# AC servo motor, 80 mm frame, 1 kW

**Who and why**
- Builders of robots, gantries and small machine tools need a brushless AC servo motor that drops into the common 80 mm mounting and drives one axis.
- The drive is sold separately. It handles overload protection and the stop circuit. No holding brake is wanted.

**Performance**
- 1 kW at the shaft: 4 N m continuous at 2,500 rpm, 12 N m peak, from a 220 V three-phase drive.
- Cogging under 2 % of rated torque.
- Position feedback of 2,500 lines per turn, plus start-up commutation signals at four cycles per turn, 5 V.
- Shaft load: 392 N radial at 32 mm from the mounting face, with 147 N axial toward the motor.
- Bearing life of 20,000 h at rated speed under that load, without regreasing.

**Must fit**
- 80 mm square flange, four 6.5 mm holes on a 90 mm circle, M6 socket-head screws fitted from behind.
- Spigot 70 h7, 3 mm high.
- Shaft 19 h6, ending 35 mm from the face; key 6 x 6 x 25; M6 thread 10 mm deep in its end.
- Drive connectors: four-pin round power, fifteen-pin round signal.

**Size and mass**
- At most 215 mm behind the mounting face.
- Within the flange's square, labels aside, except the lead outlet: up to 60 mm from the shaft axis.
- At most 4.5 kg.

**Environment**
- IP65 body; splashing water, or gearbox oil at the shaft.
- Up to 40 °C, no fan, bolted to a metal plate.
- Leads leave toward the mounting face. A tug must not reach the connections inside.

**Volume and making**
- 20,000 a year.
- We have machining, grinding, press, moulding, winding and assembly shops, with outside suppliers for castings, forgings, profiles, sheet metal, rubber, heat treatment and coating. Our stamping presses free one piece per stroke.

The designer's answer:

## 1. Turn the ratings into loads

- 4 N m at 2,500 rpm (262 rad/s) is 1,047 W.
- I put the bearing centres 14 and 137.5 mm behind the mounting face, a span of 123.5 mm. The 392 N then acts 46 mm ahead of the front bearing. It loads that bearing with 392 x 169.5 / 123.5 = 538 N and the rear one with 146 N.
- The 12 N m peak must pass from magnets to shaft, and from stator core to housing to flange.

## 2. Spend the length on the core

The order from the face is flange 8 mm, housing 131, rear shield 9, encoder cover 43: 191 mm in all. The core takes 90 mm of it.

Four commutation cycles a turn fix eight poles. The slots are my choice:
- **Nine slots** cog less, but pull the rotor to one side.
- **Twenty-four slots with spread coils** need long, crossing end turns, which take length from the core.
- **Twelve slots, one coil per tooth** balance the pull and keep the end turns short. This wins.

Twelve slots and eight poles cog 24 times a turn, every 15°. Two magnet rows set 7.5° apart oppose each other's main cogging.

## 3. Size the magnetic parts

- The estimated flux is 0.84 mWb a tooth. Through 6 x 90 mm that is about 1.6 T. The yoke is 3.1 mm at its thinnest, about half a tooth, because the flux splits there.
- Each coil has 68 turns of 0.56 mm wire. Two parallel paths of two coils give 136 turns in series per phase.
- Torque at 4.4 A: 1.5 x 4 x 136 x 0.00084 x 4.4 x √2 = 4.3 N m cold. With hot magnets I estimate 4.0 N m, and 13.8 A for 12 N m, as the iron begins to saturate.
- Back-EMF is 58 V per 1,000 rpm, so 145 V at rated speed, under the 220 V supply.
- Sixteen neodymium arcs sit on a 37.5 mm core under a 0.25 mm glass band, leaving 0.5 mm of air. At 2,500 rpm a 14 g magnet pulls outward with only about 20 N. At 12 N m the core's ribs bear on the magnets with less than 2 MPa, and the tabs that key the sheets to the shaft with less than 20 MPa, little for steel.

## 4. Let the housing grip the core and carry its heat

A die-cast pot 131 mm deep at 1° draft would taper 2.3 mm a side, all to be machined out of the bore. An extruded 6063-T6 profile has no draft, and its grooves come free, adding about 17 % to the perimeter. It is sawn, bored and tapped at both ends.

- The core is 0.10 mm tight in the 75 mm bore. If heat leaves 0.02 mm, a 2.5 mm wall still presses with about 1.2 MPa. At friction 0.15 that holds some 140 N m. Retaining compound covers hotter running.
- Four M4 screws at 41 mm radius join each shield. At 2 kN each and friction 0.15 they hold 49 N m.
- Copper loss is about 85 W hot. The motor's four sides alone, taken as plain (4 x 80 x 191 mm = 0.061 m²), at 10 W/m²K would need a rise near 140 K. The flange must therefore conduct heat into the machine, which favours an aluminium front shield.

## 5. Fix the shaft at the front, let the rear slide

Aluminium outgrows the steel shaft by about 0.085 mm over the bearing span for a 60 K rise. Two fixed bearings would fight that. Fixing the front one also holds the output end in place.

- **Front:** 6204, held by a shoulder and a circlip on each ring. With a catalogue rating near 12.8 kN and an equivalent load of about 0.6 kN, life is roughly 65,000 h at 2,500 rpm.
- **Rear:** 6202, sliding against a 60 N wave washer. An O-ring round it resists creep.
- **Shaft:** C45, ground, hardened under the seal lip. At the 19 mm circlip groove, bending is 392 x 39 / 673 = 23 MPa before notch effects.

## 6. Hold the encoder without straining it

I buy a closed 44 mm optical unit with its lead attached. Bolted rigidly, it would be strained as housing and shaft grow by different lengths. A 0.3 mm spring bracket stops it turning but gives axially. A shaft flat clocks its hub, and slotted feet trim 3.3° each way.

## 7. Seal inside the screws and grip the leads

- An O-ring sits at each of the three registers, inside the screw circles. The lip seal's sprung side faces out, toward water and gearbox oil.
- Both leads leave a moulded cap forward, 1.6 mm above the housing's top.
- A rib in the cap and two teeth on a nylon saddle pinch each sheath from 7 to 5.8 mm, so cap and saddle take the pull. A grommet ahead of them seals.
- Power cores drop through the saddle, make a service loop and are crimped to the winding tails. Earth has its own screw in the rear shield.

## Making

- **A380 die castings:** both shields and the cover. Registers, seats, joint faces, grooves and screw holes are machined; the outside walls stay as cast and are painted.
- **Progressive dies:** 180 stator and 180 rotor sheets of 0.5 mm electrical steel, and the bracket. With one piece freed per stroke, the rotor sheet needs its own strip: about 40 x 40 x 90 mm, 1.1 kg of steel a motor.
- **Moulded:** cap and saddle in PA6-GF30, end insulators in PBT-GF30, grommet in NBR.
- **Die-cut:** slot liners, wedges and labels in PET, cap gasket in NBR.
- **Turned:** shaft, and two aluminium balance rings.
- **Bought:** bearings, seals, circlips, magnets, wire, encoder, plugs and fasteners.

## Assembly

1. Bond the stator sheets; fit liners and end insulators; wind, wedge, connect and varnish.
2. Heat the housing to 150 °C and drop the core in to its shoulder.
3. Press rings and rotor core on the shaft; glue and band the magnets; balance.
4. Fit the rear bearing, then the front shield with its bearing, the shaft circlip and the lip seal.
5. Guide the rotor in and screw up the front shield, then the rear shield.
6. Fit earth lug and encoder. Hold the rotor with direct current, set the encoder and lock its feet.
7. Crimp the phases. Slide cover, gasket, saddle and grommet along the leads, then close the cap.
8. Solder the plugs on and tighten the power plug's gland; test; fit key and labels.

The cap and cover come off with eight screws. The plugs do not pass the cover's window, so changing the encoder means unsoldering one.

## Check against the brief

| Target | Verdict |
|---|---|
| 4 N m at 2,500 rpm, 12 N m peak, 220 V | Not shown: the hot estimate of 4.0 N m at 4.4 A is before seal drag and iron loss. The current for 4 N m at the shaft, and its heat, must be worked out, then both torques tested |
| Continuous duty at 40 °C | To be tested; depends on the mounting plate. The sides alone would mean about 180 °C, so the plate's least size must first be worked out, iron loss included |
| Cogging under 2 % | To be tested |
| 2,500 lines, four cycles | Met by the bought encoder, which is ordered with commutation tracks for eight poles |
| Shaft loads | Met by calculation: 23 MPa nominal; with a notch factor of 4 and 12 N m of torque about 110 MPa, against a fatigue limit near 250 MPa for C45 |
| 20,000 h | Bearing fatigue met, about 65,000 h; grease life to be tested |
| Mounting, shaft and connectors | Mounting, shaft and pin counts met; whether the drive's power connector mates and seals with the IP65 plug is to be checked |
| 215 mm length | Met: 191 mm, plus a 0.2 mm label |
| Flange square; outlet 60 mm | Met: 80 mm without the 0.2 mm nameplate; 52 mm |
| Leads toward the mounting face | Met |
| 4.5 kg | Estimated 3.8 to 4.0 kg; to be weighed |
| IP65, lead pull | To be tested. Splashes in the power plug could put 220 V within reach of a hand, so it is a four-pin round type with a cable gland, sealed to IP65 when coupled; the signal plug, at 5 V, is not IP65 |
| 20,000 a year | Suits these dies and moulds |

Weak spots still open:
- There is no winding temperature sensor; the drive must protect it. Whether it can do so from the current alone is to be asked of the buyer.
- The front bearing's tight fit fades near 85 °C, and compound then holds the ring; its grip at the bearing's running heat is to be worked out.
- Cap screws engage only 3.4 mm of thread, because their holes stay blind; a stripping test must set their torque.
- Nothing but screw torque limits the cap gasket's squeeze; the cap needs 1 mm stops, and the gasket openings for them, before release.

design.py (build123d, millimetres) builds the pieces and their assembly, and ends with product, the parts list, where each made piece names the folder of its shop programs. Its other words: bodies: what moves as one, the first standing still; joins: how the copies of a body hold; joints: a tree, each at 0 in the pose drawn; flexible: thin and springy; cables: drawn only; order: each copy with the way it comes from, and how far; show: about six seconds of the product at work; stands: false if it is held, hung or bolted down; mounted: what a wall, door or bench holds; in_place: wound, tied or threaded where it sits; yearly: how many are made in a year; spec: the ratings, loads, sizes and flows of such a product; drives: what moves each axis. Part 1 of 2:

FILE: design.py
"""AC servo motor, 80 mm frame: 1 kW, 4 N m, 2500 rpm, 220 V, 8 poles, 12 slots, 2500-line encoder.

Round pieces are built along their own z, which points out of the shaft's end, with y toward the cap.
Names that end in _Z are stations on the shaft's axis, measured from the mounting face.
"""

import math

from build123d import *


# ---------------------------------------------------------------- frame
FRAME = 80
LOBE = 26.5  # from the middle of a side to the wall of a corner recess
RECESS_R = 5.3  # about the mounting hole: 0.2 clear of a knurled M6 head (ISO 4762), 0.3 of its DIN 7980 washer
FLANGE_T = 8
HOUSING_L = 131
SHIELD_T = 9
COVER_L = 43
HOUSING_Z = -FLANGE_T
SHIELD_Z = HOUSING_Z - HOUSING_L
COVER_Z = SHIELD_Z - SHIELD_T
END_Z = COVER_Z - COVER_L
DRAFT = 1  # outside walls
CORE_DRAFT = 3  # cored pockets
STOCK = 0.5  # on machined faces of castings
LEAD_IN = 0.5
PLAY = 0.06  # H7/f7: comes off each register

# Screws: clearance hole; pitch; head diameter, head height, key
CLEAR = {2.5: 2.9, 3: 3.4, 4: 4.5}
PITCH = {2.5: 0.45, 3: 0.5, 4: 0.7, 6: 1}
HEADS = {2.5: (4.5, 2.5, 2), 3: (5.5, 3, 2.5), 4: (7, 4, 3)}  # ISO 4762
BODY_SCREW = (21, 35.2)  # M4, one on each side, set like a pinwheel
BODY_SCREW_L = 16
BODY_THREAD = 15
BODY_DRILL = 18
COVER_SCREW = (-22.3, 34)  # M3, in the lobes that the body screws leave free
COVER_SCREW_L = 12
LOCK_WASHER = {3: (6.2, 3.1, 0.8), 4: (7.6, 4.1, 0.9)}  # DIN 127 B

# O-rings and their grooves: 23 % squeeze
O_RINGS = (72, 71, 66)  # front, rear, cover
CORD = 1.5
GLAND_DEPTH = 1.15
GLAND_W = 2.1
GLAND_AT = 1.2  # from the joint face

# ---------------------------------------------------------------- housing
TOP_GROOVES = (17.8, 22.6)  # from the middle; the bottom is like the top
TOP_GROOVE = (2.8, 1.6)  # width, depth
SIDE_GROOVES = (7.5, 11.9, 16.3, 20.7)
SIDE_GROOVE = (2.4, 1.3)
LIP_GROOVE = (35.4, 2, 0.9)  # height over the axis, width, depth: under each plain lobe
LOBE_R = 1
GROOVE_R = 0.5
EXTRUDED_BORE = 73
STATOR_SEAT = 75  # also the front register
REAR_REGISTER = 74
SEAT_RELIEF = (2, 0.2)  # width, depth
BORE_LEAD = (1.2, 0.45)  # length and depth of the lead-in for the O-rings

# ---------------------------------------------------------------- front shield
FLANGE_R = 8
SHIELD_EDGE_R = 1.6  # round the rear edge of both shields
MOUNT_PCD = 90  # 80 mm servo flange: 4 x 6.5 on 90, spigot 70 h7 x 3
MOUNT_HOLE = 6.5
SPIGOT_D = 70
SPIGOT_H = 3
SCREW_NOTCH = (9, 5)  # width, depth
SEAL = (20, 35, 7)  # its sprung side faces out, toward water and a gearbox's oil; greased between the lips
SEAL_FLOOR_Z = -4.3
SEAL_BACK_D = 30
FRONT_BEARING = (20, 47, 14, 28.6, 7.9)  # 6204: bore, outside, width, inner ring, ball
OUTER_RING_FIT = 0.03  # P7: tight up to 85 C
FRONT_BEARING_Z = -7  # its outer face
ABUTMENT = (41, 0.5)  # relief that keeps the shoulder on the outer ring
BORE_CLIP = (49.5, 1.85, 1.75)  # DIN 472: groove, its width, ring
FRONT_HUB_D = 54
FRONT_HUB_Z = -26.2  # 2 clear of the coils
REGISTER_H = 5
REGISTER_BORE = 68
FRONT_WEB_Z = -3
RIBS = 4
RIB_W = 3
KIDNEY = (23.4, 6.2, 66, 4.5)  # pockets in the spigot: radius, width, angle, depth
CAST_R = 1
CORED = (4.6, 3.5)  # blind holes that take the bulk out of the lobes: diameter, depth

# ---------------------------------------------------------------- rear shield
REAR_BEARING = (15, 35, 11, 21.4, 6)  # 6202
REAR_BEARING_Z = -132  # its inner face
SLIDE_FIT = 0.02  # the rear bearing floats
CREEP_GLAND = 1.25  # depth: an O-ring, squeezed 17 %, lets the outer ring slide but not creep round in the warm seat
WAVE = (34.6, 29, 0.4, 1.7)  # outside, bore, strip, working height: 60 N
WAVE_FREE = 3.8
WAVE_PRESS = 0.2  # drawn so far into the bearing that it preloads
SHIM = (34.8, 25, 0.5)  # DIN 988, keeps the wave washer off the aluminium
REAR_HUB = (42, 8)  # diameter, height over the joint face
REAR_WEB = 4.5
SHAFT_PASS = 15
COVER_REGISTER = 69
RING_H = 4.5
RING_BORE = 62.5
HEAD_POCKET = (7.5, 4.4)
FOOT_R = 26  # encoder bracket's screws
ENCODER_TURN = -55
WIRE_HOLE = (27, 97, 6)  # radius, angle, diameter
EARTH = (26, 165)  # radius, angle
EARTH_PAD = (8.4, 0.6)  # bare seat of the lug: diameter, height
BOSS = (7.5, 2.5)  # behind each tapped hole in the web

# ---------------------------------------------------------------- encoder cover
COVER_D = 73.4  # at the joint face
COVER_FLANGE = (76, 25.8, 5.8)  # across the flats, lobe, thickness
COVER_EDGE_R = 1.3
COVER_COVE = (0.8, 1.3, 1.6)  # between drum and flange: width, height, radius
FLANGE_EDGE_R = 0.7
COVER_BORE = 68.2
COVER_END_T = 2.6
COVER_SEAT_L = 5
PAD_W = 37.6  # at the joint face
PAD_H = 38  # over the axis
PAD_R = 2.5
WINDOW = (-31, 13, 16, 3)  # middle, length, width, corner

# ---------------------------------------------------------------- outlet cap: x along the motor from the cover's joint face, z up
GASKET_T = 1.2
GASKET_HOLE = 3.1
GASKET_GAP = 1  # as squeezed
CAP_FRONT = -7
CAP_REAR = -41
CAP_W = 35.6
CAP_H = 13
CAP_TOP_W = 17.4
CAP_CORNER = 8
CAP_SIDE_SLOPE = 23
CAP_FRONT_LEAN = 28
CAP_REAR_H = 7  # under the 45 degree slope
CAP_EDGE_R = 0.5
CAP_WALL = 2.2
CAP_SCREW_X = (-19, -31)
CAP_SCREW_Y = 13.2
CAP_SCREW_L = 12
CAP_TAP = (4.4, 5.2)  # thread, drilled: blind, so that no water passes the gasket
CAP_SEAT_H = 7.6
CAP_POCKET = 5.9
CAP_BOSS = 8.2
LEAD_D = 7
LEAD_PITCH = 8
LEAD_H = 6.1  # in the cap: it leaves the grommet 1.2 over each lead
MOUTH = (15.8, 10, 3.8)  # width, height, corner
CHANNEL_W = 17.4  # the grommet's room, between two ribs that tie the front wall to the bosses
CAP_RIB = 1.6

# ---------------------------------------------------------------- grommet and lead saddle, in the cap's coordinates
GROMMET_REAR = -19.4
GROMMET_BAND = (2, 1)  # length, ramp
GROMMET_PROUD = (0.15, 0.25)  # the band, at each side; above and below
GROMMET_SLACK = 0.2  # the rest, all round
GROMMET_HOLES = (6.7, 7.1)  # in the band, in the rest
GROMMET_R = 0.6
# The cap's screws pinch both sheaths from 7 to 5.8, between a rib in the cap and two teeth on the saddle, which stands in the cover's window and lines it.
BITE = 0.6
CLAMP_X = -22.2  # the cap's rib
CLAMP_TEETH = (2, 1.2)  # before and behind the rib, thickness
CLAMP_R = 0.4  # on every edge that a lead or wire meets
SADDLE_T = 1.2
SADDLE_RIM = 0.7  # round the window
SADDLE_PLAY = 0.1
COLLAR_L = 7.5  # it ends 0.8 past the window's lowest edge

# ---------------------------------------------------------------- stator
SHEET_T = 0.5
SHEETS = 180
STACK_L = SHEETS * SHEET_T
STACK_Z = -34.5  # its front face
STACK_REAR_Z = STACK_Z - STACK_L
SHRINK_FIT = 0.1  # within 0.015: 0.02 at least is left at 95 C, which holds 140 N m; retaining compound holds the core beyond 120 C
STACK_NOTCH = (3, 0.9, 120)  # diameter, depth, angle: behind a tooth; it clocks the sheets in the pack, and the pack in the winder and the shrinking jig
STATOR_BORE = 46
SLOTS = 12
TOOTH_W = 6
SLOT_FLOOR = 33.3  # along the tooth
TIP_BACK = 24.4  # along the slot
SLOT_MOUTH = 2.2
SLOT_R = 0.5
LINER_T = 0.25
# Every way from the wire to the core is 2.5 long at least (IEC 60664-1, 250 V): round the wedge and along the lip that it laps, or over the liner's end and down its back.
LINER_CUFF = 2.4  # past each end of the stack
NEEDLE_LANE = 2  # between neighbouring coils, for a 1.5 needle; it parts the phases too
WEDGE = (6.2, 0.5, 1)  # width, thickness, corner
COIL_FRONT = TIP_BACK + LINER_T + WEDGE[1]  # along the slot
INSULATOR_D = 72
INSULATOR_BORE = 46.6
INSULATOR_BASE = LINER_CUFF + 0.1  # the cuffs stand in it
CROWN = INSULATOR_BASE + 0.8  # over each tooth; it overhangs the liners' ends and keeps them in place
CROWN_R = 0.7
WEDGE_L = STACK_L + 2 * CROWN
INNER_GUIDE = (1.5, 6.5)  # thickness, height; it keeps the wire out of the wedges' way
OUTER_GUIDE_H = 8.6

# ---------------------------------------------------------------- rotor
POLES = 8
CORE_D = 37.5  # leaves 0.5 between band and stator
POLE_RIB = (1, 0.8)  # width, height
RIB_R = 0.25
MAGNET_T = 3.5
MAGNET_EDGE = 1.4
MAGNET_L = STACK_L / 2 - 0.3  # each row lies against its ring; the gap between them takes up the core's tolerance
SKEW = 7.5  # between the two rows; the rear half of the sheets is turned over
BAND_T = 0.25
TAB = (4, 9.8)  # width, distance from the axis
TAB_SLOT = (4.2, 9.6)
BALANCE_RING = (42, 4)
RING_CHAMFER = 0.3
SHAFT_D = 19  # h6, with a DIN 6885 keyway
SHAFT_END_Z = 35
SHAFT_TAP = (6, 10, 14)  # thread, its depth, drilled depth
KEY = (6, 6, 25)
KEYWAY_W = KEY[0] - 0.02  # P9: the key sits tight
KEY_Z = 20
KEY_FLOOR = 6  # from the axis: 15.5 to the far side
SEAL_LEAD = 1.5  # an 18 degree ramp for the lip
SEAL_TRACK = (-4.5, 4)  # induction hardened
SHAFT_CLIP = (19, 1.3, 1.2)  # DIN 471: groove, its width, ring
BEARING_FIT = 0.01  # k5
COLLAR_D = 26
CORE_SEAT = 22
CORE_FIT = 0.03  # the tabs key the sheets as well
RING_FIT = 0.05  # aluminium on steel: half is left at 120 C
BALANCE_BORE = CORE_SEAT + CORE_FIT - RING_FIT
REAR_SHOULDER_D = 19
NECK_D = 13
JOURNAL_D = 9  # the encoder's
JOURNAL_Z = -151.5
JOURNAL_FLAT = (4, 10)  # from the axis, length: in line with the tabs' slot, it clocks the encoder's U track to the north pole over that slot
TAIL_Z = -165.5
TAIL_TAP = (4, 10, 13)
RELIEF = (1.5, 0.2)  # grinding relief at a shoulder

# ---------------------------------------------------------------- encoder and its bracket
BRACKET_T = 0.3
BRACKET_H = 4.8
BRACKET_RING = (38, 18)
BRACKET_ARM = 12
BRACKET_LEG = 20.3  # outside of the leg
BRACKET_END = 29.6
BRACKET_BEND = 1.8
BRACKET_R = 2
FOOT_SLOT = 3  # trims the commutation by 3.3 degrees each way; flat, tabs, notch and screw holes leave 3 at worst
SPACER = (6, 2.7, 0.5)  # ISO 7089 M2.5: stands the ring off the encoder, so that it gives both ways
ENCODER_Z = COVER_Z - BRACKET_H - SPACER[2]
ENCODER = (44, 29)
ENCODER_BASE = 9
ENCODER_SCREW_R = 14.5
ENCODER_NOTCH = (8, 19.5)  # width, floor from the axis
ENCODER_WALL = 1
ENCODER_HUB = (14, 17)  # diameter, depth of its end
ENCODER_DISC = (31, 1, 13)  # diameter, thickness, depth
ENCODER_BOARD = (40, 1.6, 16)
ENCODER_POST = (4, 17.8)  # diameter, radius
ENCODER_OUTLET = (15.5, 19.5, 20.4, -50)  # off the axis, its mouth, depth, angle
OUTLET_TUBE = (6, 9)
ENCODER_SOCKET = (5, 12, 5)
ENCODER_LEAD_D = 3.2

# ---------------------------------------------------------------- wiring
CORE_WIRE = 1.7  # 0.75 mm2
TAIL_WIRE = 1.5  # the winding's sleeved ends
JUMPER = 1.2  # sleeved winding wire
JUMPER_R = (26.5, 28.7, 30.9)  # one ring a phase
SLEEVE = (6.2, 5, 10)  # outside, bore, length
SPLICE = (3.4, 8)
BUNDLE_R = SPLICE[0] / math.sqrt(3)  # the three splices touch each other
TIE = (2.5, 1)  # width, thickness
TIE_HEAD = (3.6, 5, 4.7)  # outward, along the strap, across it
LUG = (8, 4.3, 0.75, 3.3, 11)  # ring, hole, thickness, barrel, reach
PLUG_D = 24
PLUG_L = 44
PLUG_FLOOR = 35  # where the pins stand

# ---------------------------------------------------------------- labels
FILM = 0.2
NAMEPLATE = (41, 32, 2.5)
NAMEPLATE_Z = -66
WARNING = (19, 10, 36, 9)  # round field, its height over the axis, width and depth of the two pointed fields


# ================================================================ helpers
def polar(r, angle):
    return r * math.cos(math.radians(angle)), r * math.sin(math.radians(angle))


def turned(point, angle):
    """A point, with whatever follows its x and y, turned about the origin."""
    c, s = polar(1, angle)
    return (point[0] * c - point[1] * s, point[0] * s + point[1] * c, *point[2:])


def tan(angle):
    return math.tan(math.radians(angle))


def pinwheel(point):
    return [turned(point, -90 * k) for k in range(4)]


def outline(corners):
    """A face from corners (x, y) or (x, y, radius)."""
    spots, runs = [Vector(*c[:2]) for c in corners], []
    for k, here in enumerate(spots):
        radius = corners[k][2] if len(corners[k]) > 2 else 0
        back, on = (spots[k - 1] - here).normalized(), (spots[(k + 1) % len(spots)] - here).normalized()
        half = math.radians(back.get_angle(on)) / 2
        reach = radius / math.tan(half)
        runs.append((here + back * reach, here + (back + on).normalized() * (radius / math.sin(half) - radius), here + on * reach) if radius else (here,))
    edges = []
    for run, following in zip(runs, runs[1:] + runs[:1]):
        if len(run) == 3:
            edges.append(Edge.make_three_point_arc(*run))
        if (following[0] - run[-1]).length > 1e-6:
            edges.append(Edge.make_line(run[-1], following[0]))
    face = Face(Wire(edges))
    return face if face.normal_at().Z > 0 else -face


def section(corners):
    """A half section (radius, z), ready to revolve about z."""
    return Plane.XZ * outline(corners)


def lobed(across, lobe, edge):
    """A square with four recessed corners."""
    side = [(-lobe, across / 2, edge), (lobe, across / 2, edge), (lobe, lobe, RECESS_R)]
    return [turned(p, -90 * k) for k in range(4) for p in side]


def gland(register, z):
    """Half section of the O-ring groove in a register, from z upward."""
    floor = register / 2 - GLAND_DEPTH
    return [(floor, z), (floor + 2, z), (floor + 2, z + GLAND_W), (floor, z + GLAND_W)]


def beyond(contour, way):
    """All that lies beyond a turned contour: way is +1 or -1 along z."""
    far = max(way * p[1] for p in contour) * way + way * 5
    return section([*contour, (contour[-1][0], far), (contour[0][0], far)])


def within(contour):
    """All that lies between a turned contour and the axis."""
    return section([(0, contour[0][1]), *contour, (0, contour[-1][1])])


UPRIGHT = (Align.CENTER, Align.CENTER, Align.MIN)
CORNER_R = 58  # just outside the frame's corners


# ================================================================ housing
def housing_corners():
    corners = []
    for k in range(4):
        places, (width, depth) = (SIDE_GROOVES, SIDE_GROOVE) if k % 2 else (TOP_GROOVES, TOP_GROOVE)
        high, wide, deep = LIP_GROOVE
        top = FRAME / 2
        side = [(-LOBE, high - wide / 2, 0.4), (deep - LOBE, high - wide / 2, 0.4), (deep - LOBE, high + wide / 2, 0.4), (-LOBE, high + wide / 2, 0.4), (-LOBE, top, LOBE_R)]
        for u in sorted([*places, *(-p for p in places)]):
            side += [(u - width / 2, top, GROOVE_R), (u - width / 2, top - depth, GROOVE_R), (u + width / 2, top - depth, GROOVE_R), (u + width / 2, top, GROOVE_R)]
        side += [(LOBE, top, LOBE_R), (LOBE, LOBE, RECESS_R)]
        corners += [turned(p, -90 * k) for p in side]
    return corners


HOUSING_SHOULDER = STACK_REAR_Z - HOUSING_Z
HOUSING_BORE = [(STATOR_SEAT / 2 + BORE_LEAD[1], 0), (STATOR_SEAT / 2, -BORE_LEAD[0]), (STATOR_SEAT / 2, HOUSING_SHOULDER),
                (REAR_REGISTER / 2, HOUSING_SHOULDER), (REAR_REGISTER / 2, BORE_LEAD[0] - HOUSING_L), (REAR_REGISTER / 2 + BORE_LEAD[1], -HOUSING_L)]


def make_housing():
    with BuildPart() as housing:
        extrude(outline(housing_corners()), amount=-HOUSING_L)
        revolve(within(HOUSING_BORE), Axis.Z, mode=Mode.SUBTRACT)
        with BuildSketch(Plane.XY.offset(HOUSING_SHOULDER)):
            Circle(STATOR_SEAT / 2 + SEAT_RELIEF[1])
        extrude(amount=SEAT_RELIEF[0], mode=Mode.SUBTRACT)
        for end, way in ((0, -1), (-HOUSING_L, 1)):
            with BuildSketch(Plane.XY.offset(end)):
                with Locations(*pinwheel(BODY_SCREW)):
                    Circle(4 / 2)
            extrude(amount=way * BODY_THREAD, mode=Mode.SUBTRACT)
            with BuildSketch(Plane.XY.offset(end)):
                with Locations(*pinwheel(BODY_SCREW)):
                    Circle((4 - PITCH[4]) / 2)
            extrude(amount=way * BODY_DRILL, mode=Mode.SUBTRACT)
    return housing.part


# ================================================================ front shield: origin on the mounting face
FRONT_REGISTER_R = (STATOR_SEAT - PLAY) / 2
FRONT_REGISTER_Z = -FLANGE_T - REGISTER_H
FRONT_BEARING_REAR_Z = FRONT_BEARING_Z - FRONT_BEARING[2]
SPIGOT_CONTOUR = [(SEAL[1] / 2 - 2, SPIGOT_H), (SPIGOT_D / 2 - LEAD_IN, SPIGOT_H), (SPIGOT_D / 2, SPIGOT_H - LEAD_IN), (SPIGOT_D / 2, 0), (CORNER_R, 0)]
SEAL_CONTOUR = [(SEAL[1] / 2 + 0.3, SPIGOT_H), (SEAL[1] / 2, SPIGOT_H - 0.8), (SEAL[1] / 2, SEAL_FLOOR_Z), (SEAL_BACK_D / 2, SEAL_FLOOR_Z)]
FRONT_REGISTER_CONTOUR = [(REGISTER_BORE / 2 - 1, FRONT_REGISTER_Z), (FRONT_REGISTER_R - LEAD_IN, FRONT_REGISTER_Z), (FRONT_REGISTER_R, FRONT_REGISTER_Z + LEAD_IN),
                          (FRONT_REGISTER_R, -FLANGE_T), (CORNER_R, -FLANGE_T)]
FRONT_BORE_R = (FRONT_BEARING[1] - OUTER_RING_FIT) / 2
FRONT_SEAT_CONTOUR = [(FRONT_BORE_R + LEAD_IN, FRONT_HUB_Z), (FRONT_BORE_R, FRONT_HUB_Z + LEAD_IN), (FRONT_BORE_R, FRONT_BEARING_Z),
                      (ABUTMENT[0] / 2, FRONT_BEARING_Z), (ABUTMENT[0] / 2 - ABUTMENT[1], FRONT_BEARING_Z + ABUTMENT[1]),
                      (SEAL_BACK_D / 2, FRONT_BEARING_Z + ABUTMENT[1]), (SEAL_BACK_D / 2, SEAL_FLOOR_Z)]
MOUNT_HOLES = pinwheel(polar(MOUNT_PCD / 2, 45))
FRONT_GLAND_Z = -FLANGE_T - GLAND_AT - GLAND_W


def front_shield_casting():
    """As it leaves the die, which parts at the flange's front face."""
    back, ring_end, hub_end = -FLANGE_T - STOCK, FRONT_REGISTER_Z - STOCK, FRONT_HUB_Z
    lean, hub, seat = tan(CORE_DRAFT), FRONT_HUB_D / 2, FRONT_BEARING[1] / 2 - STOCK / 2
    with BuildPart() as casting:
        with BuildSketch(Plane.XY.offset(STOCK)):
            RectangleRounded(FRAME, FRAME, FLANGE_R)
        extrude(amount=STOCK - back, dir=(0, 0, -1), taper=DRAFT)
        fillet(casting.faces().sort_by(Axis.Z)[0].edges(), SHIELD_EDGE_R)
        # spigot and register ring
        revolve(within([(SPIGOT_D / 2 + STOCK, SPIGOT_H + STOCK), (SPIGOT_D / 2 + STOCK + SPIGOT_H * lean, STOCK)]), Axis.Z)
        revolve(within([(FRONT_REGISTER_R + STOCK + REGISTER_H * lean, back), (FRONT_REGISTER_R + STOCK, ring_end)]), Axis.Z)
        # the trough between ring and hub, and the hub
        trough = [(REGISTER_BORE / 2, ring_end), (REGISTER_BORE / 2 - (FRONT_WEB_Z - ring_end) * lean, FRONT_WEB_Z), (0, FRONT_WEB_Z), (0, ring_end)]
        trough[1] += (CAST_R,)
        revolve(section(trough), Axis.Z, mode=Mode.SUBTRACT)
        foot = hub + (FRONT_WEB_Z - hub_end) * tan(DRAFT)
        revolve(section([(0, hub_end), (hub, hub_end, CAST_R), (foot, FRONT_WEB_Z, CAST_R), (foot + 2, FRONT_WEB_Z), (foot + 2, FRONT_WEB_Z + 1), (0, FRONT_WEB_Z + 1)]), Axis.Z)
        with BuildSketch(Plane.XY.offset(FRONT_WEB_Z)):
            with PolarLocations((hub + REGISTER_BORE / 2) / 2, RIBS):
                Rectangle(REGISTER_BORE / 2 - hub + 3, RIB_W)
        extrude(amount=FRONT_WEB_Z - FRONT_REGISTER_Z - 1, dir=(0, 0, -1), taper=CORE_DRAFT)
        # cored seats of seal and bearing
        seal, neck, floor = SEAL[1] / 2 - STOCK / 2, SEAL_BACK_D / 2 - STOCK, FRONT_BEARING_Z - STOCK
        revolve(within([(seal, SPIGOT_H + STOCK), (seal - 0.4, SEAL_FLOOR_Z + STOCK, CAST_R), (neck - 0.2, SEAL_FLOOR_Z + STOCK), (neck, floor),
                        (seat - 0.55, floor, CAST_R), (seat, hub_end)]), Axis.Z, mode=Mode.SUBTRACT)
        radius, width, angle, depth = KIDNEY
        with BuildPart(mode=Mode.PRIVATE) as kidney:
            with BuildSketch(Plane.XY.offset(SPIGOT_H + STOCK)):
                with BuildLine():
                    middle = CenterArc((0, 0), radius, -angle / 2, angle)
                SlotArc(middle, width)
            extrude(amount=depth + STOCK, dir=(0, 0, -1), taper=2 * CORE_DRAFT)
            fillet(kidney.faces().sort_by(Axis.Z)[0].edges(), CAST_R)
        with PolarLocations(0, RIBS):
            add(kidney.part, mode=Mode.SUBTRACT)
        # cored starts of the screw seats and mounting holes
        for places, d, deep in ((pinwheel(BODY_SCREW), SCREW_NOTCH[0] - 2, SCREW_NOTCH[1]), (MOUNT_HOLES, MOUNT_HOLE - STOCK / 2, FLANGE_T + 2 * STOCK)):
            with BuildSketch(Plane.XY.offset(STOCK)):
                with Locations(*places):
                    Circle(d / 2)
            extrude(amount=deep, dir=(0, 0, -1), taper=CORE_DRAFT, mode=Mode.SUBTRACT)
        with BuildSketch(Plane.XY.offset(back)):
            with Locations(*pinwheel((-BODY_SCREW[0], BODY_SCREW[1]))):
                Circle(CLEAR[4] / 2)
        extrude(amount=CORED[1] + STOCK, taper=CORE_DRAFT, mode=Mode.SUBTRACT)
    return casting.part


def make_front_shield():
    with BuildPart() as shield:
        add(front_shield_casting())
        revolve(beyond(SPIGOT_CONTOUR, 1), Axis.Z, mode=Mode.SUBTRACT)
        revolve(beyond(FRONT_REGISTER_CONTOUR, -1), Axis.Z, mode=Mode.SUBTRACT)
        revolve(within(SEAL_CONTOUR[:-1]), Axis.Z, mode=Mode.SUBTRACT)
        revolve(within(FRONT_SEAT_CONTOUR), Axis.Z, mode=Mode.SUBTRACT)
        revolve(section(gland(STATOR_SEAT, FRONT_GLAND_Z)), Axis.Z, mode=Mode.SUBTRACT)
        with BuildSketch(Plane.XY.offset(FRONT_BEARING_REAR_Z)):
            Circle(BORE_CLIP[0] / 2)
        extrude(amount=-BORE_CLIP[1], mode=Mode.SUBTRACT)
        with Locations(*MOUNT_HOLES):
            Hole(MOUNT_HOLE / 2)
        with Locations(*pinwheel(BODY_SCREW)):
            Hole(CLEAR[4] / 2)
        with BuildSketch():  # the body screws' seats, open to the side
            with PolarLocations(0, 4):
                with Locations((BODY_SCREW[0], BODY_SCREW[1] + SCREW_NOTCH[0] / 2)):
                    SlotCenterToCenter(SCREW_NOTCH[0], SCREW_NOTCH[0], rotation=90)
        extrude(amount=-SCREW_NOTCH[1], mode=Mode.SUBTRACT)
    return shield.part


# ================================================================ rear shield: origin on the face that meets the housing
REAR_REGISTER_R = (REAR_REGISTER - PLAY) / 2
RING_R = (COVER_REGISTER - PLAY) / 2
POCKET_R = (REAR_BEARING[1] + SLIDE_FIT) / 2
POCKET_FLOOR = REAR_BEARING_Z - REAR_BEARING[2] - WAVE[3] - SHIM[2] - SHIELD_Z
RING_END = -SHIELD_T - RING_H
REAR_REGISTER_CONTOUR = [(REGISTER_BORE / 2 - 1, REGISTER_H), (REAR_REGISTER_R - LEAD_IN, REGISTER_H), (REAR_REGISTER_R, REGISTER_H - LEAD_IN), (REAR_REGISTER_R, 0), (CORNER_R, 0)]
POCKET_CONTOUR = [(POCKET_R + LEAD_IN, REAR_HUB[1]), (POCKET_R, REAR_HUB[1] - LEAD_IN), (POCKET_R, POCKET_FLOOR), (SHAFT_PASS / 2, POCKET_FLOOR), (SHAFT_PASS / 2, -SHIELD_T)]
RING_CONTOUR = [(RING_BORE / 2 - 1, RING_END), (RING_R - LEAD_IN, RING_END), (RING_R, RING_END + LEAD_IN), (RING_R, -SHIELD_T), (CORNER_R, -SHIELD_T)]
RING_GLAND = -SHIELD_T - GLAND_AT - GLAND_W
CREEP_GLAND_Z = REAR_BEARING_Z - REAR_BEARING[2] / 2 - GLAND_W / 2 - SHIELD_Z  # round the bearing's middle
CREEP_GLAND_R = REAR_BEARING[1] / 2 + CREEP_GLAND
FEET = [polar(FOOT_R, ENCODER_TURN + side * 90) for side in (1, -1)]
EARTH_AT = polar(*EARTH)
WIRES_AT = polar(*WIRE_HOLE[:2])


def rear_shield_casting():
    """As it leaves the die, which parts at the face that meets the housing."""
    lean, back, floor, hub = tan(CORE_DRAFT), -SHIELD_T - STOCK, REAR_WEB - SHIELD_T, REAR_HUB[0] / 2
    with BuildPart() as casting:
        extrude(Pos(0, 0, STOCK) * outline(lobed(FRAME, LOBE, 2)), amount=STOCK - back, dir=(0, 0, -1), taper=DRAFT)
        fillet(casting.faces().sort_by(Axis.Z)[0].edges(), SHIELD_EDGE_R)
        # the registers of housing and cover
        revolve(within([(REAR_REGISTER_R + STOCK, REGISTER_H + STOCK), (REAR_REGISTER_R + STOCK + REGISTER_H * lean, STOCK)]), Axis.Z)
        revolve(within([(RING_R + STOCK + RING_H * lean, back), (RING_R + STOCK, RING_END - STOCK)]), Axis.Z)
        revolve(within([(RING_BORE / 2 - RING_H * lean, -SHIELD_T, 0.8), (RING_BORE / 2, RING_END - STOCK)]), Axis.Z, mode=Mode.SUBTRACT)
        with BuildSketch(Plane.XY.offset(-SHIELD_T)):
            with Locations(EARTH_AT):
                Circle(EARTH_PAD[0] / 2)
        extrude(amount=EARTH_PAD[1] + STOCK, dir=(0, 0, -1), taper=2 * CORE_DRAFT)
        # the room for the winding's connections, and the hub
        top = REGISTER_H + STOCK
        revolve(within([(REGISTER_BORE / 2, top), (REGISTER_BORE / 2 - (top - floor) * lean, floor, CAST_R)]), Axis.Z, mode=Mode.SUBTRACT)
        foot = hub + (REAR_HUB[1] - floor) * tan(2 * DRAFT)
        revolve(within([(hub, REAR_HUB[1], CAST_R), (foot, floor, CAST_R), (foot + 2, floor), (foot + 2, floor - 1)]), Axis.Z)
        with BuildSketch(Plane.XY.offset(floor)):
            with Locations(*FEET, EARTH_AT):
                Circle(BOSS[0] / 2 + 0.5)
        extrude(amount=BOSS[1], taper=2 * CORE_DRAFT)
        seat, neck = POCKET_R - STOCK / 2, SHAFT_PASS / 2 - STOCK
        revolve(within([(seat, REAR_HUB[1]), (seat - 0.55, POCKET_FLOOR + STOCK, CAST_R), (neck, POCKET_FLOOR + STOCK), (neck - 0.3, -SHIELD_T)]), Axis.Z, mode=Mode.SUBTRACT)
        # the lobes are cored: at the body screws from behind, at the cover screws from the front
        with BuildSketch(Plane.XY.offset(back)):
            with Locations(*pinwheel(BODY_SCREW)):
                Circle(HEAD_POCKET[0] / 2 - STOCK)
        extrude(amount=HEAD_POCKET[1], taper=CORE_DRAFT, mode=Mode.SUBTRACT)
        with BuildSketch(Plane.XY.offset(STOCK)):
            with Locations(*pinwheel(COVER_SCREW)):
                Circle(CORED[0] / 2)
        extrude(amount=CORED[1], dir=(0, 0, -1), taper=CORE_DRAFT, mode=Mode.SUBTRACT)
    return casting.part


def make_rear_shield():
    rear = Plane.XY.offset(-SHIELD_T)
    with BuildPart() as shield:
        add(rear_shield_casting())
        revolve(beyond(REAR_REGISTER_CONTOUR, 1), Axis.Z, mode=Mode.SUBTRACT)
        revolve(beyond(RING_CONTOUR, -1), Axis.Z, mode=Mode.SUBTRACT)
        revolve(within(POCKET_CONTOUR), Axis.Z, mode=Mode.SUBTRACT)
        revolve(section(gland(REAR_REGISTER, GLAND_AT)), Axis.Z, mode=Mode.SUBTRACT)
        revolve(section(gland(COVER_REGISTER, RING_GLAND)), Axis.Z, mode=Mode.SUBTRACT)
        with BuildSketch(Plane.XY.offset(CREEP_GLAND_Z)):
            Circle(CREEP_GLAND_R)
        extrude(amount=GLAND_W, mode=Mode.SUBTRACT)
        for places, d in ((pinwheel(BODY_SCREW), CLEAR[4]), (pinwheel(COVER_SCREW), 3), (FEET, 3), ([EARTH_AT], 4), ([WIRES_AT], WIRE_HOLE[2])):
            with Locations(*places):
                Hole(d / 2)
        with BuildSketch(rear):
            with Locations(*pinwheel(BODY_SCREW)):
                Circle(HEAD_POCKET[0] / 2)
        extrude(amount=HEAD_POCKET[1], mode=Mode.SUBTRACT)
        with BuildSketch(rear.offset(-EARTH_PAD[1])):
            with Locations(EARTH_AT):
                Circle(EARTH_PAD[0] / 2 + 0.3)
        extrude(amount=-RING_H, mode=Mode.SUBTRACT)
    return shield.part


# ================================================================ encoder cover: origin on its joint face
COVER_SEAT_CONTOUR = [(COVER_REGISTER / 2 + BORE_LEAD[1], 0), (COVER_REGISTER / 2, -BORE_LEAD[0]), (COVER_REGISTER / 2, -COVER_SEAT_L), (COVER_BORE / 2 - 0.5, -COVER_SEAT_L)]
CAP_SCREWS = [(x, side * CAP_SCREW_Y) for x in CAP_SCREW_X for side in (-1, 1)]
PAD = Plane(origin=(0, PAD_H, 0), x_dir=(0, 0, 1), z_dir=(0, 1, 0))  # the cap's coordinates on the cover


def cover_casting():
    """As it leaves the die, which parts at the joint face."""
    across, lobe, thick = COVER_FLANGE
    parting, length = Plane.XY.offset(STOCK), COVER_L + STOCK
    pad_top = PAD_H + length * tan(DRAFT) + STOCK / 2
    with BuildPart() as casting:
        with BuildSketch(parting) as drum:
            Circle(COVER_D / 2)
            Rectangle(PAD_W, pad_top, align=(Align.CENTER, Align.MIN))
            fillet(drum.vertices().filter_by_position(Axis.Y, pad_top - 1, pad_top + 1), PAD_R + 0.5)
            fillet([v for v in drum.vertices() if abs(abs(v.X) - PAD_W / 2) < 0.01 and v.Y < COVER_D / 2 - 3], CAST_R)
        extrude(amount=length, dir=(0, 0, -1), taper=DRAFT)
        fillet(casting.faces().sort_by(Axis.Z)[0].edges(), COVER_EDGE_R)
        with BuildPart() as flange:
            extrude(parting * outline(lobed(across, lobe, 1.8)), amount=thick + STOCK, dir=(0, 0, -1), taper=DRAFT)
            fillet(flange.faces().sort_by(Axis.Z)[0].edges(), FLANGE_EDGE_R)
        root = COVER_D / 2 - (thick + STOCK) * tan(DRAFT)
        wide, high, radius = COVER_COVE
        with BuildSketch(Plane.XZ):
            with BuildLine():
                cove = RadiusArc((root - 0.1, -thick - high), (root + wide, 0.1 - thick), radius)
                Polyline(cove @ 1, (root + wide, 1 - thick), (0, 1 - thick), (0, -thick - high), cove @ 0)
            make_face()
        revolve(axis=Axis.Z)
        inside = COVER_L - COVER_END_T
        revolve(within([(COVER_BORE / 2, STOCK), (COVER_BORE / 2 - inside * tan(1.5 * DRAFT), -inside, 2 * CAST_R)]), Axis.Z, mode=Mode.SUBTRACT)
    return casting.part


def make_encoder_cover():
    with BuildPart() as cover:
        add(cover_casting())
        split(bisect_by=Plane.XY, keep=Keep.BOTTOM)
        split(bisect_by=PAD, keep=Keep.BOTTOM)
        revolve(within(COVER_SEAT_CONTOUR[:-1]), Axis.Z, mode=Mode.SUBTRACT)
        with BuildSketch():
            with Locations(*pinwheel(COVER_SCREW)):
                Circle(CLEAR[3] / 2)
        extrude(amount=-COVER_FLANGE[2], mode=Mode.SUBTRACT)
        with BuildSketch(PAD):
            with Locations((WINDOW[0], 0)):
                RectangleRounded(*WINDOW[1:])
        extrude(amount=-PAD_H / 3, mode=Mode.SUBTRACT)
        for d, deep in zip((3, 3 - PITCH[3]), CAP_TAP):
            with BuildSketch(PAD):
                with Locations(*CAP_SCREWS):
                    Circle(d / 2)
            extrude(amount=-deep, mode=Mode.SUBTRACT)
    return cover.part


# ================================================================ outlet cap, gasket, grommet and lead saddle: origin on the cap's underside
CAP_ROOF = CAP_H - CAP_WALL
CLAMP_W = LEAD_PITCH + LEAD_D


def cap_plan(inset):
    half, rear, cut = CAP_W / 2 - inset, CAP_REAR + inset, CAP_CORNER - inset * (2 - math.sqrt(2))
    return [(CAP_FRONT - inset, -half, 0.6), (CAP_FRONT - inset, half, 0.6), (rear + cut, half, 1), (rear, half - cut, 1), (rear, cut - half, 1), (rear + cut, -half, 1)]


def cap_face(z, inset=0):
    """Where the leaning front lies at the height z."""
    return CAP_FRONT - z * tan(CAP_FRONT_LEAN) - inset / math.cos(math.radians(CAP_FRONT_LEAN))


def cap_form(inset):
    """The faceted outside, or the room inside it."""
    top = CAP_H - inset
    ridge = CAP_TOP_W / 2 - inset * tan(CAP_SIDE_SLOPE / 2)
    rear = CAP_REAR + CAP_H - CAP_REAR_H + inset * tan(45 / 2)
    with BuildPart(mode=Mode.PRIVATE) as form:
        extrude(outline(cap_plan(inset)), amount=top, taper=DRAFT)
        eaves = top - CAP_W / 2 * tan(CAP_SIDE_SLOPE)
        extrude(Plane.YZ * outline([(-ridge - CAP_W / 2, 0), (ridge + CAP_W / 2, 0), (ridge + CAP_W / 2, eaves), (ridge, top), (-ridge, top), (-ridge - CAP_W / 2, eaves)]),
                amount=2 * CAP_REAR, mode=Mode.INTERSECT)
        extrude(Plane.XZ * outline([(cap_face(0, inset), 0), (cap_face(top, inset), top), (rear, top), (rear - top, 0)]), amount=CAP_W, both=True, mode=Mode.INTERSECT)
        if not inset:  # the edges round the top and the three slopes
            facets = [f for f in form.faces().filter_by(GeomType.PLANE) if f.normal_at().Z > 0.6]
            fillet(set(edge for facet in facets for edge in facet.edges()), CAP_EDGE_R)
    return form.part


def jaw(x, thick, root, tip):
    """The section (x, z) of a rib that bites the leads."""
    half, lean = thick / 2, abs(tip - root) * tan(DRAFT)
    return Plane.XZ * outline([(x - half - lean, root), (x + half + lean, root), (x + half, tip, CLAMP_R), (x - half, tip, CLAMP_R)])


def make_outlet_cap():
    with BuildPart() as cap:
        add(cap_form(0))
        add(cap_form(CAP_WALL), mode=Mode.SUBTRACT)
        with BuildPart():  # bosses, the grommet's channel, and the clamping rib with two legs that hold the saddle down
            with Locations(*CAP_SCREWS):
                Cone(CAP_BOSS / 2, CAP_BOSS / 2 + CAP_H * tan(DRAFT), CAP_H, align=UPRIGHT)
            with BuildSketch(Plane.XY.offset(CAP_H)):
                with Locations(*[(CLAMP_X, side * (CHANNEL_W + CAP_RIB - 0.1) / 2) for side in (-1, 1)]):
                    Rectangle(CAP_FRONT - CLAMP_X, CAP_RIB, align=(Align.MIN, Align.CENTER))
            extrude(amount=CAP_H, dir=(0, 0, -1), taper=DRAFT / 2)
            extrude(jaw(CLAMP_X, CAP_RIB, CAP_H, SADDLE_T), amount=CAP_SCREW_Y, both=True)
            half, tip = CLAMP_W / 2 + 2 * SADDLE_PLAY, LEAD_H + LEAD_D / 2 - BITE
            with BuildPart(mode=Mode.SUBTRACT):
                extrude(Plane.YZ * outline([(-half - tip * tan(DRAFT), 0), (half + tip * tan(DRAFT), 0), (half, CAP_H), (-half, CAP_H)]), amount=CAP_REAR)
                extrude(jaw(CLAMP_X, CAP_RIB, CAP_H, tip), amount=CAP_SCREW_Y, both=True, mode=Mode.SUBTRACT)
            add(cap_form(CAP_WALL / 2), mode=Mode.INTERSECT)
        wide, high, corner = MOUTH
        foot = wide / 2 + high * tan(DRAFT)
        extrude(Plane.YZ * outline([(-foot, 0), (foot, 0), (wide / 2, high, corner), (-wide / 2, high, corner)]), amount=GROMMET_REAR, mode=Mode.SUBTRACT)
        with Locations(*CAP_SCREWS):
            Cone(CLEAR[3] / 2 + CAP_SEAT_H * tan(DRAFT / 2), CLEAR[3] / 2, CAP_SEAT_H, align=UPRIGHT, mode=Mode.SUBTRACT)
        with Locations(*[(x, y, CAP_SEAT_H) for x, y in CAP_SCREWS]):
            Cone(CAP_POCKET / 2, CAP_POCKET / 2 + CAP_H * tan(DRAFT), CAP_H, align=UPRIGHT, mode=Mode.SUBTRACT)
    return cap.part


def make_cap_gasket():
    with BuildPart() as gasket:
        with BuildSketch():
            add(outline(cap_plan(0)))
            with Locations((WINDOW[0], 0)):
                RectangleRounded(*WINDOW[1:], mode=Mode.SUBTRACT)
            with Locations(*CAP_SCREWS):
                Circle(GASKET_HOLE / 2, mode=Mode.SUBTRACT)
        extrude(amount=GASKET_T)
    return gasket.part


def make_grommet():
    (band, ramp), (aside, over) = GROMMET_BAND, GROMMET_PROUD
    stations = (GROMMET_REAR, GROMMET_REAR + band, GROMMET_REAR + band + ramp, CAP_FRONT)
    tight, slack = (CHANNEL_W + 2 * aside, CAP_ROOF + 2 * over), (CHANNEL_W - 2 * GROMMET_SLACK, CAP_ROOF - 2 * GROMMET_SLACK)
    with BuildPart() as grommet:
        for x, size in zip(stations, (tight, tight, slack, slack)):
            with BuildSketch(Plane.YZ.offset(x)):
                with Locations((0, CAP_ROOF / 2)):
                    RectangleRounded(*size, GROMMET_R)
        loft(ruled=True)
        split(bisect_by=Plane((cap_face(0, CAP_WALL), 0, 0), z_dir=(1, 0, tan(CAP_FRONT_LEAN))), keep=Keep.BOTTOM)
        small, large = GROMMET_HOLES
        with BuildPart(mode=Mode.PRIVATE) as hole:
            revolve(within([(d / 2, x) for d, x in zip((small, small, large, large), stations)]), Axis.Z)
        with Locations(*[Pos(0, side * LEAD_PITCH / 2, LEAD_H) * Rot(0, 90, 0) for side in (-1, 1)]):
            add(hole.part, mode=Mode.SUBTRACT)
    return grommet.part


def make_lead_saddle():
    x, length, width, corner = WINDOW
    apart, thick = CLAMP_TEETH
    rear, front, half = x - length / 2 - SADDLE_RIM, CLAMP_X + apart + thick / 2 + SADDLE_PLAY, CHANNEL_W / 2 - SADDLE_PLAY

    def window(inset):
        with BuildSketch(mode=Mode.PRIVATE) as plan:
            with Locations((x, 0)):
                RectangleRounded(length - 2 * inset, width - 2 * inset, corner - inset)
        return plan.sketch

    with BuildPart() as saddle:
        extrude(outline([(front, -half, CLAMP_R), (front, half, CLAMP_R), (rear, half, corner + SADDLE_RIM), (rear, -half, corner + SADDLE_RIM)]), amount=SADDLE_T)
        extrude(window(SADDLE_PLAY), amount=COLLAR_L, dir=(0, 0, -1), taper=DRAFT / 2)
        bore = SADDLE_PLAY + SADDLE_T
        extrude(Pos(0, 0, -COLLAR_L) * window(bore), amount=COLLAR_L + SADDLE_T, taper=DRAFT / 2, mode=Mode.SUBTRACT)
        ends = saddle.faces().sort_by(Axis.Z)
        fillet([*ends[0].edges(), *ends[-1].inner_wires()[0].edges()], CLAMP_R)
        for side in (-1, 1):
            extrude(jaw(CLAMP_X + side * apart, thick, SADDLE_T, LEAD_H - LEAD_D / 2 + BITE), amount=CLAMP_W / 2, both=True)
    return saddle.part


# ================================================================ stator: the first tooth points along x
HALF_SLOT = 180 / SLOTS
TOOTH_SIDE = (TIP_BACK - TOOTH_W / 2 * math.sin(math.radians(HALF_SLOT))) / math.cos(math.radians(HALF_SLOT))  # where the tip begins


def slot_corners():
    """The slot that lies along x."""
    half = [(STATOR_BORE / 2 - 1.5, -SLOT_MOUTH / 2, 0.3), (TIP_BACK, -SLOT_MOUTH / 2, 0.3), turned((TOOTH_SIDE, TOOTH_W / 2, 0.3), -HALF_SLOT), turned((SLOT_FLOOR, TOOTH_W / 2, SLOT_R), -HALF_SLOT)]
    return [*half, (SLOT_FLOOR / math.cos(math.radians(HALF_SLOT)), 0, SLOT_R), *[(x, -y, r) for x, y, r in half[::-1]]]


NOTCH_AT = polar((STATOR_SEAT + STACK_NOTCH[0]) / 2 - STACK_NOTCH[1], STACK_NOTCH[2])


def make_stator_sheet():
    with BuildPart() as sheet:
        with BuildSketch():
            Circle((STATOR_SEAT + SHRINK_FIT) / 2)
            Circle(STATOR_BORE / 2, mode=Mode.SUBTRACT)
            with PolarLocations(0, SLOTS, start_angle=HALF_SLOT):
                add(outline(slot_corners()), mode=Mode.SUBTRACT)
            with Locations(NOTCH_AT):
                Circle(STACK_NOTCH[0] / 2, mode=Mode.SUBTRACT)
        extrude(amount=SHEET_T)
    return sheet.part


def liner_side(inset):
    """The liner's outer (0) or inner face across the slot that lies along x. Its lips cover the backs of the tooth tips up to the mouth."""
    radius, lip = SLOT_R - inset, TIP_BACK + inset
    wall = lip * tan(HALF_SLOT) - (TOOTH_W / 2 + inset) / math.cos(math.radians(HALF_SLOT))
    half = [(lip, -SLOT_MOUTH / 2), (lip, -wall, radius), turned((SLOT_FLOOR - inset, TOOTH_W / 2 + inset, radius), -HALF_SLOT)]
    return [*half, ((SLOT_FLOOR - inset) / math.cos(math.radians(HALF_SLOT)), 0, radius), *[(p[0], -p[1], *p[2:]) for p in half[::-1]]]


def make_slot_liner():
    with BuildPart() as liner:
        extrude(outline(liner_side(0) + liner_side(LINER_T)[::-1]), amount=STACK_L / 2 + LINER_CUFF, both=True)
    return liner.part


def make_slot_wedge():
    with BuildPart() as wedge:
        with BuildSketch():
            RectangleRounded(WEDGE_L, WEDGE[0], WEDGE[2])
        extrude(amount=WEDGE[1])
    return wedge.part


def make_end_insulator():
    with BuildPart() as insulator:
        with BuildSketch():  # covers the stack's end
            Circle(INSULATOR_D / 2)
            Circle(INSULATOR_BORE / 2, mode=Mode.SUBTRACT)
            with PolarLocations(0, SLOTS, start_angle=HALF_SLOT):
                add(outline(slot_corners()), mode=Mode.SUBTRACT)
        extrude(amount=INSULATOR_BASE)
        top = Plane.XY.offset(INSULATOR_BASE)
        with BuildPart():  # the outer guide
            with BuildSketch(top):
                Circle(INSULATOR_D / 2 - 0.1)
            extrude(amount=OUTER_GUIDE_H - INSULATOR_BASE, taper=DRAFT)
            with BuildSketch(Plane.XY.offset(OUTER_GUIDE_H)):
                RegularPolygon(SLOT_FLOOR + 0.25, SLOTS, major_radius=False, rotation=HALF_SLOT)
            extrude(amount=OUTER_GUIDE_H, dir=(0, 0, -1), taper=DRAFT, mode=Mode.SUBTRACT)
        with BuildPart(mode=Mode.PRIVATE) as tooth:  # a round crown for the wire, and the inner guide
            half, (thick, high) = TOOTH_W / 2 + LINER_T, INNER_GUIDE
            crown = [(-half, INSULATOR_BASE), (half, INSULATOR_BASE), (half, CROWN, CROWN_R), (-half, CROWN, CROWN_R)]
            extrude(Plane.YZ.offset(COIL_FRONT - 0.3) * outline(crown), amount=SLOT_FLOOR - COIL_FRONT + 1)
            with BuildSketch(top):
                with Locations((COIL_FRONT - thick / 2, 0)):
                    Rectangle(thick, TOOTH_W - 0.4)
            extrude(amount=high - INSULATOR_BASE, taper=DRAFT)
        with PolarLocations(0, SLOTS):
            add(tooth.part)
    return insulator.part


def coil_build(x):
    """How thick the winding lies on the tooth at x."""
    return x * tan(HALF_SLOT) - NEEDLE_LANE / 2 / math.cos(math.radians(HALF_SLOT)) - TOOTH_W / 2 - LINER_T


def make_coil():
    """68 turns of 0.56 mm enamelled wire (0.61 over the enamel), in seven layers; their room has 76 places."""
    wide, long = TOOTH_W + 2 * LINER_T, STACK_L + 2 * CROWN
    with BuildPart() as coil:
        for x in (TIP_BACK - 0.5, SLOT_FLOOR - LINER_T):
            with BuildSketch(Plane.YZ.offset(x)):
                RectangleRounded(wide + 2 * coil_build(x), long + 2 * coil_build(x), coil_build(x) + CROWN_R)
        loft(ruled=True)
        with BuildSketch(Plane.YZ):
            RectangleRounded(wide, long, CROWN_R)
        extrude(amount=SLOT_FLOOR, mode=Mode.SUBTRACT)
        floor = coil.faces().sort_by(Axis.X)[-1]
        chamfer(floor.inner_wires()[0].edges(), LINER_T)
        x = (COIL_FRONT - wide / 2 * math.sin(math.radians(HALF_SLOT))) / math.cos(math.radians(HALF_SLOT))  # it lies against the wedges on both sides
        half = [(x, wide / 2), (x - wide * tan(HALF_SLOT), 1.5 * wide), (0, 1.5 * wide)]
        extrude(outline(half + [(u, -v) for u, v in half[::-1]]), amount=long, both=True, mode=Mode.SUBTRACT)
    return coil.part


# ================================================================ rotor: the key points along y
COLLAR_Z = STACK_Z + BALANCE_RING[1]
CORE_END_Z = STACK_REAR_Z - BALANCE_RING[1]
NECK_Z = REAR_BEARING_Z - REAR_BEARING[2] - 1
FRONT_SEAT_R, REAR_SEAT_R, CORE_SEAT_R = (FRONT_BEARING[0] + BEARING_FIT) / 2, (REAR_BEARING[0] + BEARING_FIT) / 2, (CORE_SEAT + CORE_FIT) / 2
JOURNAL_R = (JOURNAL_D - SLIDE_FIT) / 2
DRIVE_END = [(SHAFT_D / 2 - LEAD_IN, SHAFT_END_Z), (SHAFT_D / 2, SHAFT_END_Z - LEAD_IN), (SHAFT_D / 2, SPIGOT_H + SEAL_LEAD), (FRONT_SEAT_R, SPIGOT_H), (FRONT_SEAT_R, FRONT_BEARING_REAR_Z),
             (COLLAR_D / 2 - LEAD_IN, FRONT_BEARING_REAR_Z), (COLLAR_D / 2, FRONT_BEARING_REAR_Z - LEAD_IN)]
TAIL_END = [(JOURNAL_R - LEAD_IN, TAIL_Z), (JOURNAL_R, TAIL_Z + LEAD_IN), (JOURNAL_R, JOURNAL_Z), (NECK_D / 2, JOURNAL_Z), (NECK_D / 2, NECK_Z),
            (REAR_SEAT_R - LEAD_IN, NECK_Z), (REAR_SEAT_R, NECK_Z + LEAD_IN), (REAR_SEAT_R, REAR_BEARING_Z), (REAR_SHOULDER_D / 2, REAR_BEARING_Z), (REAR_SHOULDER_D / 2, CORE_END_Z - 1),
            (CORE_SEAT_R - LEAD_IN, CORE_END_Z - 1), (CORE_SEAT_R, CORE_END_Z), (CORE_SEAT_R, COLLAR_Z), (COLLAR_D / 2, COLLAR_Z)]

# grooves: floor radius, from z, width
DRIVE_GROOVES = [(SHAFT_CLIP[0] / 2, FRONT_BEARING_Z, SHAFT_CLIP[1]), (FRONT_BEARING[0] / 2 - RELIEF[1], FRONT_BEARING_REAR_Z, RELIEF[0])]
TAIL_GROOVES = [(d / 2 - RELIEF[1], z - RELIEF[0], RELIEF[0]) for d, z in ((JOURNAL_D, JOURNAL_Z), (REAR_BEARING[0], REAR_BEARING_Z), (CORE_SEAT, COLLAR_Z))]
TAB_SLOT_Z = (STACK_Z, CORE_END_Z - 1)  # middles of its round ends


def make_shaft():
    with BuildPart() as shaft:
        revolve(within(DRIVE_END + TAIL_END[::-1]), Axis.Z)
        for floor, z, width in DRIVE_GROOVES + TAIL_GROOVES:
            revolve(section([(floor, z), (floor + 1, z), (floor + 1, z + width), (floor, z + width)]), Axis.Z, mode=Mode.SUBTRACT)
        for (d, thread, drilled), z, way in ((SHAFT_TAP, SHAFT_END_Z, -1), (TAIL_TAP, TAIL_Z, 1)):
            core = (d - PITCH[d]) / 2
            hole = [(d / 2 + 0.3, 0), (d / 2, 0.5), (d / 2, thread), (core, thread), (core, drilled), (0, drilled + core / tan(59)), (0, 0)]
            revolve(section([(r, z + way * deep) for r, deep in hole]), Axis.Z, mode=Mode.SUBTRACT)
        with BuildSketch(Plane.ZX.offset(KEY_FLOOR)):
            with Locations((KEY_Z, 0)):
                SlotOverall(KEY[2], KEYWAY_W)
        extrude(amount=KEY[1], mode=Mode.SUBTRACT)
        with BuildSketch(Plane.ZX.offset(TAB_SLOT[1])):  # clocks the rotor sheets
            with Locations((sum(TAB_SLOT_Z) / 2, 0)):
                SlotCenterToCenter(TAB_SLOT_Z[0] - TAB_SLOT_Z[1], TAB_SLOT[0])
        extrude(amount=KEY[1], mode=Mode.SUBTRACT)
        with BuildSketch(Plane.ZX.offset(JOURNAL_FLAT[0])):  # clocks and drives the encoder's hub
            with Locations((TAIL_Z, 0)):
                Rectangle(2 * JOURNAL_FLAT[1], JOURNAL_D)
        extrude(amount=JOURNAL_R, mode=Mode.SUBTRACT)
    return shaft.part


def make_rotor_sheet():
    with BuildPart() as sheet:
        with BuildSketch():
            Circle(CORE_D / 2)
            with PolarLocations(CORE_D / 2, POLES, start_angle=180 / POLES + SKEW / 2):
                RectangleRounded(2 * POLE_RIB[1], POLE_RIB[0], RIB_R)
            Circle(CORE_SEAT / 2, mode=Mode.SUBTRACT)
            with Locations((0, TAB[1])):
                RectangleRounded(TAB[0], 3, RIB_R, align=(Align.CENTER, Align.MIN))
        extrude(amount=SHEET_T)
    return sheet.part


def make_magnet():
    """A sintered arc, crowned toward its middle, which lies on x; it runs along z."""
    def edge(r):
        aside = POLE_RIB[0] / 2 + 0.05
        return turned((math.sqrt(r * r - aside * aside), -aside), 180 / POLES)

    (x0, y0), (x1, y1) = edge(CORE_D / 2), edge(CORE_D / 2 + MAGNET_EDGE)
    with BuildPart() as magnet:
        with BuildSketch():
            with BuildLine():
                ThreePointArc((x0, -y0), (CORE_D / 2, 0), (x0, y0))
                Line((x0, y0), (x1, y1))
                ThreePointArc((x1, y1), (CORE_D / 2 + MAGNET_T, 0), (x1, -y1))
                Line((x1, -y1), (x0, -y0))
            make_face()
        extrude(amount=MAGNET_L)
    return magnet.part


def tube(outside, bore, length):
    with BuildPart() as part:
        with BuildSketch():
            Circle(outside / 2)
            Circle(bore / 2, mode=Mode.SUBTRACT)
        extrude(amount=length)
    return part.part


def make_magnet_band():
    return tube(CORE_D + 2 * (MAGNET_T + BAND_T), CORE_D + 2 * MAGNET_T, STACK_L)


def make_balance_ring():
    with BuildPart() as ring:
        add(tube(BALANCE_RING[0], BALANCE_BORE, BALANCE_RING[1]))
        chamfer(ring.edges().filter_by(GeomType.CIRCLE), RING_CHAMFER)
    return ring.part


# ================================================================ encoder bracket: origin under its feet, which lie along y
def bracket_side(inset):
    """One leg, as (y, z): the face toward the encoder (0) or the one toward the shield."""
    leg, outer, inner = BRACKET_LEG - inset, BRACKET_BEND + BRACKET_T - inset, BRACKET_BEND + inset
    return [(leg, inset - BRACKET_H, outer), (leg, inset - BRACKET_T, inner), (BRACKET_END, inset - BRACKET_T)]


def bracket_plan():
    half, ring = BRACKET_ARM / 2, BRACKET_RING[0] / 2
    shoulder = BRACKET_LEG - 4
    quarter = [(ring, 4), (half + 2, shoulder - 1, BRACKET_R), (half, shoulder, BRACKET_R / 2), (half, BRACKET_END, BRACKET_R)]
    side = quarter + [(-p[0], *p[1:]) for p in quarter[::-1]]
    return side + [turned(p, 180) for p in side]


def make_encoder_bracket():
    def across(inset):
        side = bracket_side(inset)
        return [(-p[0], *p[1:]) for p in side[::-1]] + side

    with BuildPart() as bracket:
        extrude(Plane.YZ * outline(across(0) + across(BRACKET_T)[::-1]), amount=BRACKET_RING[0], both=True)
        with BuildSketch():
            add(outline(bracket_plan()))
            Circle(BRACKET_RING[1] / 2, mode=Mode.SUBTRACT)
            with Locations((ENCODER_SCREW_R, 0), (-ENCODER_SCREW_R, 0)):
                Circle(CLEAR[2.5] / 2, mode=Mode.SUBTRACT)
            with Locations((0, FOOT_R), (0, -FOOT_R)):
                SlotCenterToCenter(FOOT_SLOT, CLEAR[3], mode=Mode.SUBTRACT)
        extrude(amount=-BRACKET_H, mode=Mode.INTERSECT)
    return bracket.part


# ================================================================ labels
def make_nameplate():
    with BuildPart() as label:
        with BuildSketch():
            RectangleRounded(*NAMEPLATE)
        extrude(amount=FILM)
    return label.part


def warning_corners():
    # One outline round the three printed fields
    d, high, wide, deep = WARNING
    half = [(wide / 2, -deep / 2, 1), (d / 2, high, 1), (d / 2, high + d / 2, d / 2 - 1)]
    return half + [(-x, y, r) for x, y, r in half[::-1]]


def make_warning_label():
    with BuildPart() as label:
        extrude(outline(warning_corners()), amount=FILM)
    return label.part


# ================================================================ bought parts
def make_screw(d, length):
    head, high, key = HEADS[d]
    with BuildPart() as screw:
        revolve(within([(d / 2 - 0.7 * PITCH[d], -length), (d / 2, 0.7 * PITCH[d] - length), (d / 2, 0), (head / 2, 0), (head / 2, 0.9 * high), (head / 2 - 0.1 * high, high)]), Axis.Z)
        with BuildSketch(Plane.XY.offset(high)):
            RegularPolygon(key / 2, 6, major_radius=False)
        extrude(amount=-0.55 * high, mode=Mode.SUBTRACT)
    return screw.part


def make_lock_washer(d):
    outside, bore, thick = LOCK_WASHER[d]
    with BuildPart() as washer:
        add(tube(outside, bore, thick))
        with Locations(Pos(outside / 2, 0, thick / 2) * Rot(30, 0, 0)):
            Box(outside - bore + 1, 0.3, 4 * thick, mode=Mode.SUBTRACT)
    return washer.part


def make_inner_ring(bearing):
    bore, outside, width, land, ball = bearing
    with BuildPart() as ring:
        half = [(bore / 2, 0.6), (bore / 2 + 0.6, 0), (land / 2, 0)]
        revolve(section(half + [(r, width - z) for r, z in half[::-1]]), Axis.Z)
        with Locations((0, 0, width / 2)):
            Torus((bore + outside) / 4, ball / 2 + 0.02, mode=Mode.SUBTRACT)
    return ring.part


def make_outer_ring(bearing):
    """With its seals and balls."""
    bore, outside, width, inner, ball = bearing
    lip, land = inner / 2 + 0.05, (bore + outside - inner) / 2
    with BuildPart() as ring:
        half = [(land, 1.3), (lip, 1.3), (lip, 0.4), (land + 1, 0.4), (land + 1, 0), (outside / 2 - 0.6, 0), (outside / 2, 0.6)]
        revolve(section(half + [(r, width - z) for r, z in half[::-1]]), Axis.Z)
        with Locations((0, 0, width / 2)):
            Torus((bore + outside) / 4, ball / 2)
    return ring.part


def make_o_ring(bore):
    with BuildPart() as ring:
        Torus((bore + CORD) / 2, CORD / 2)
    return ring.part
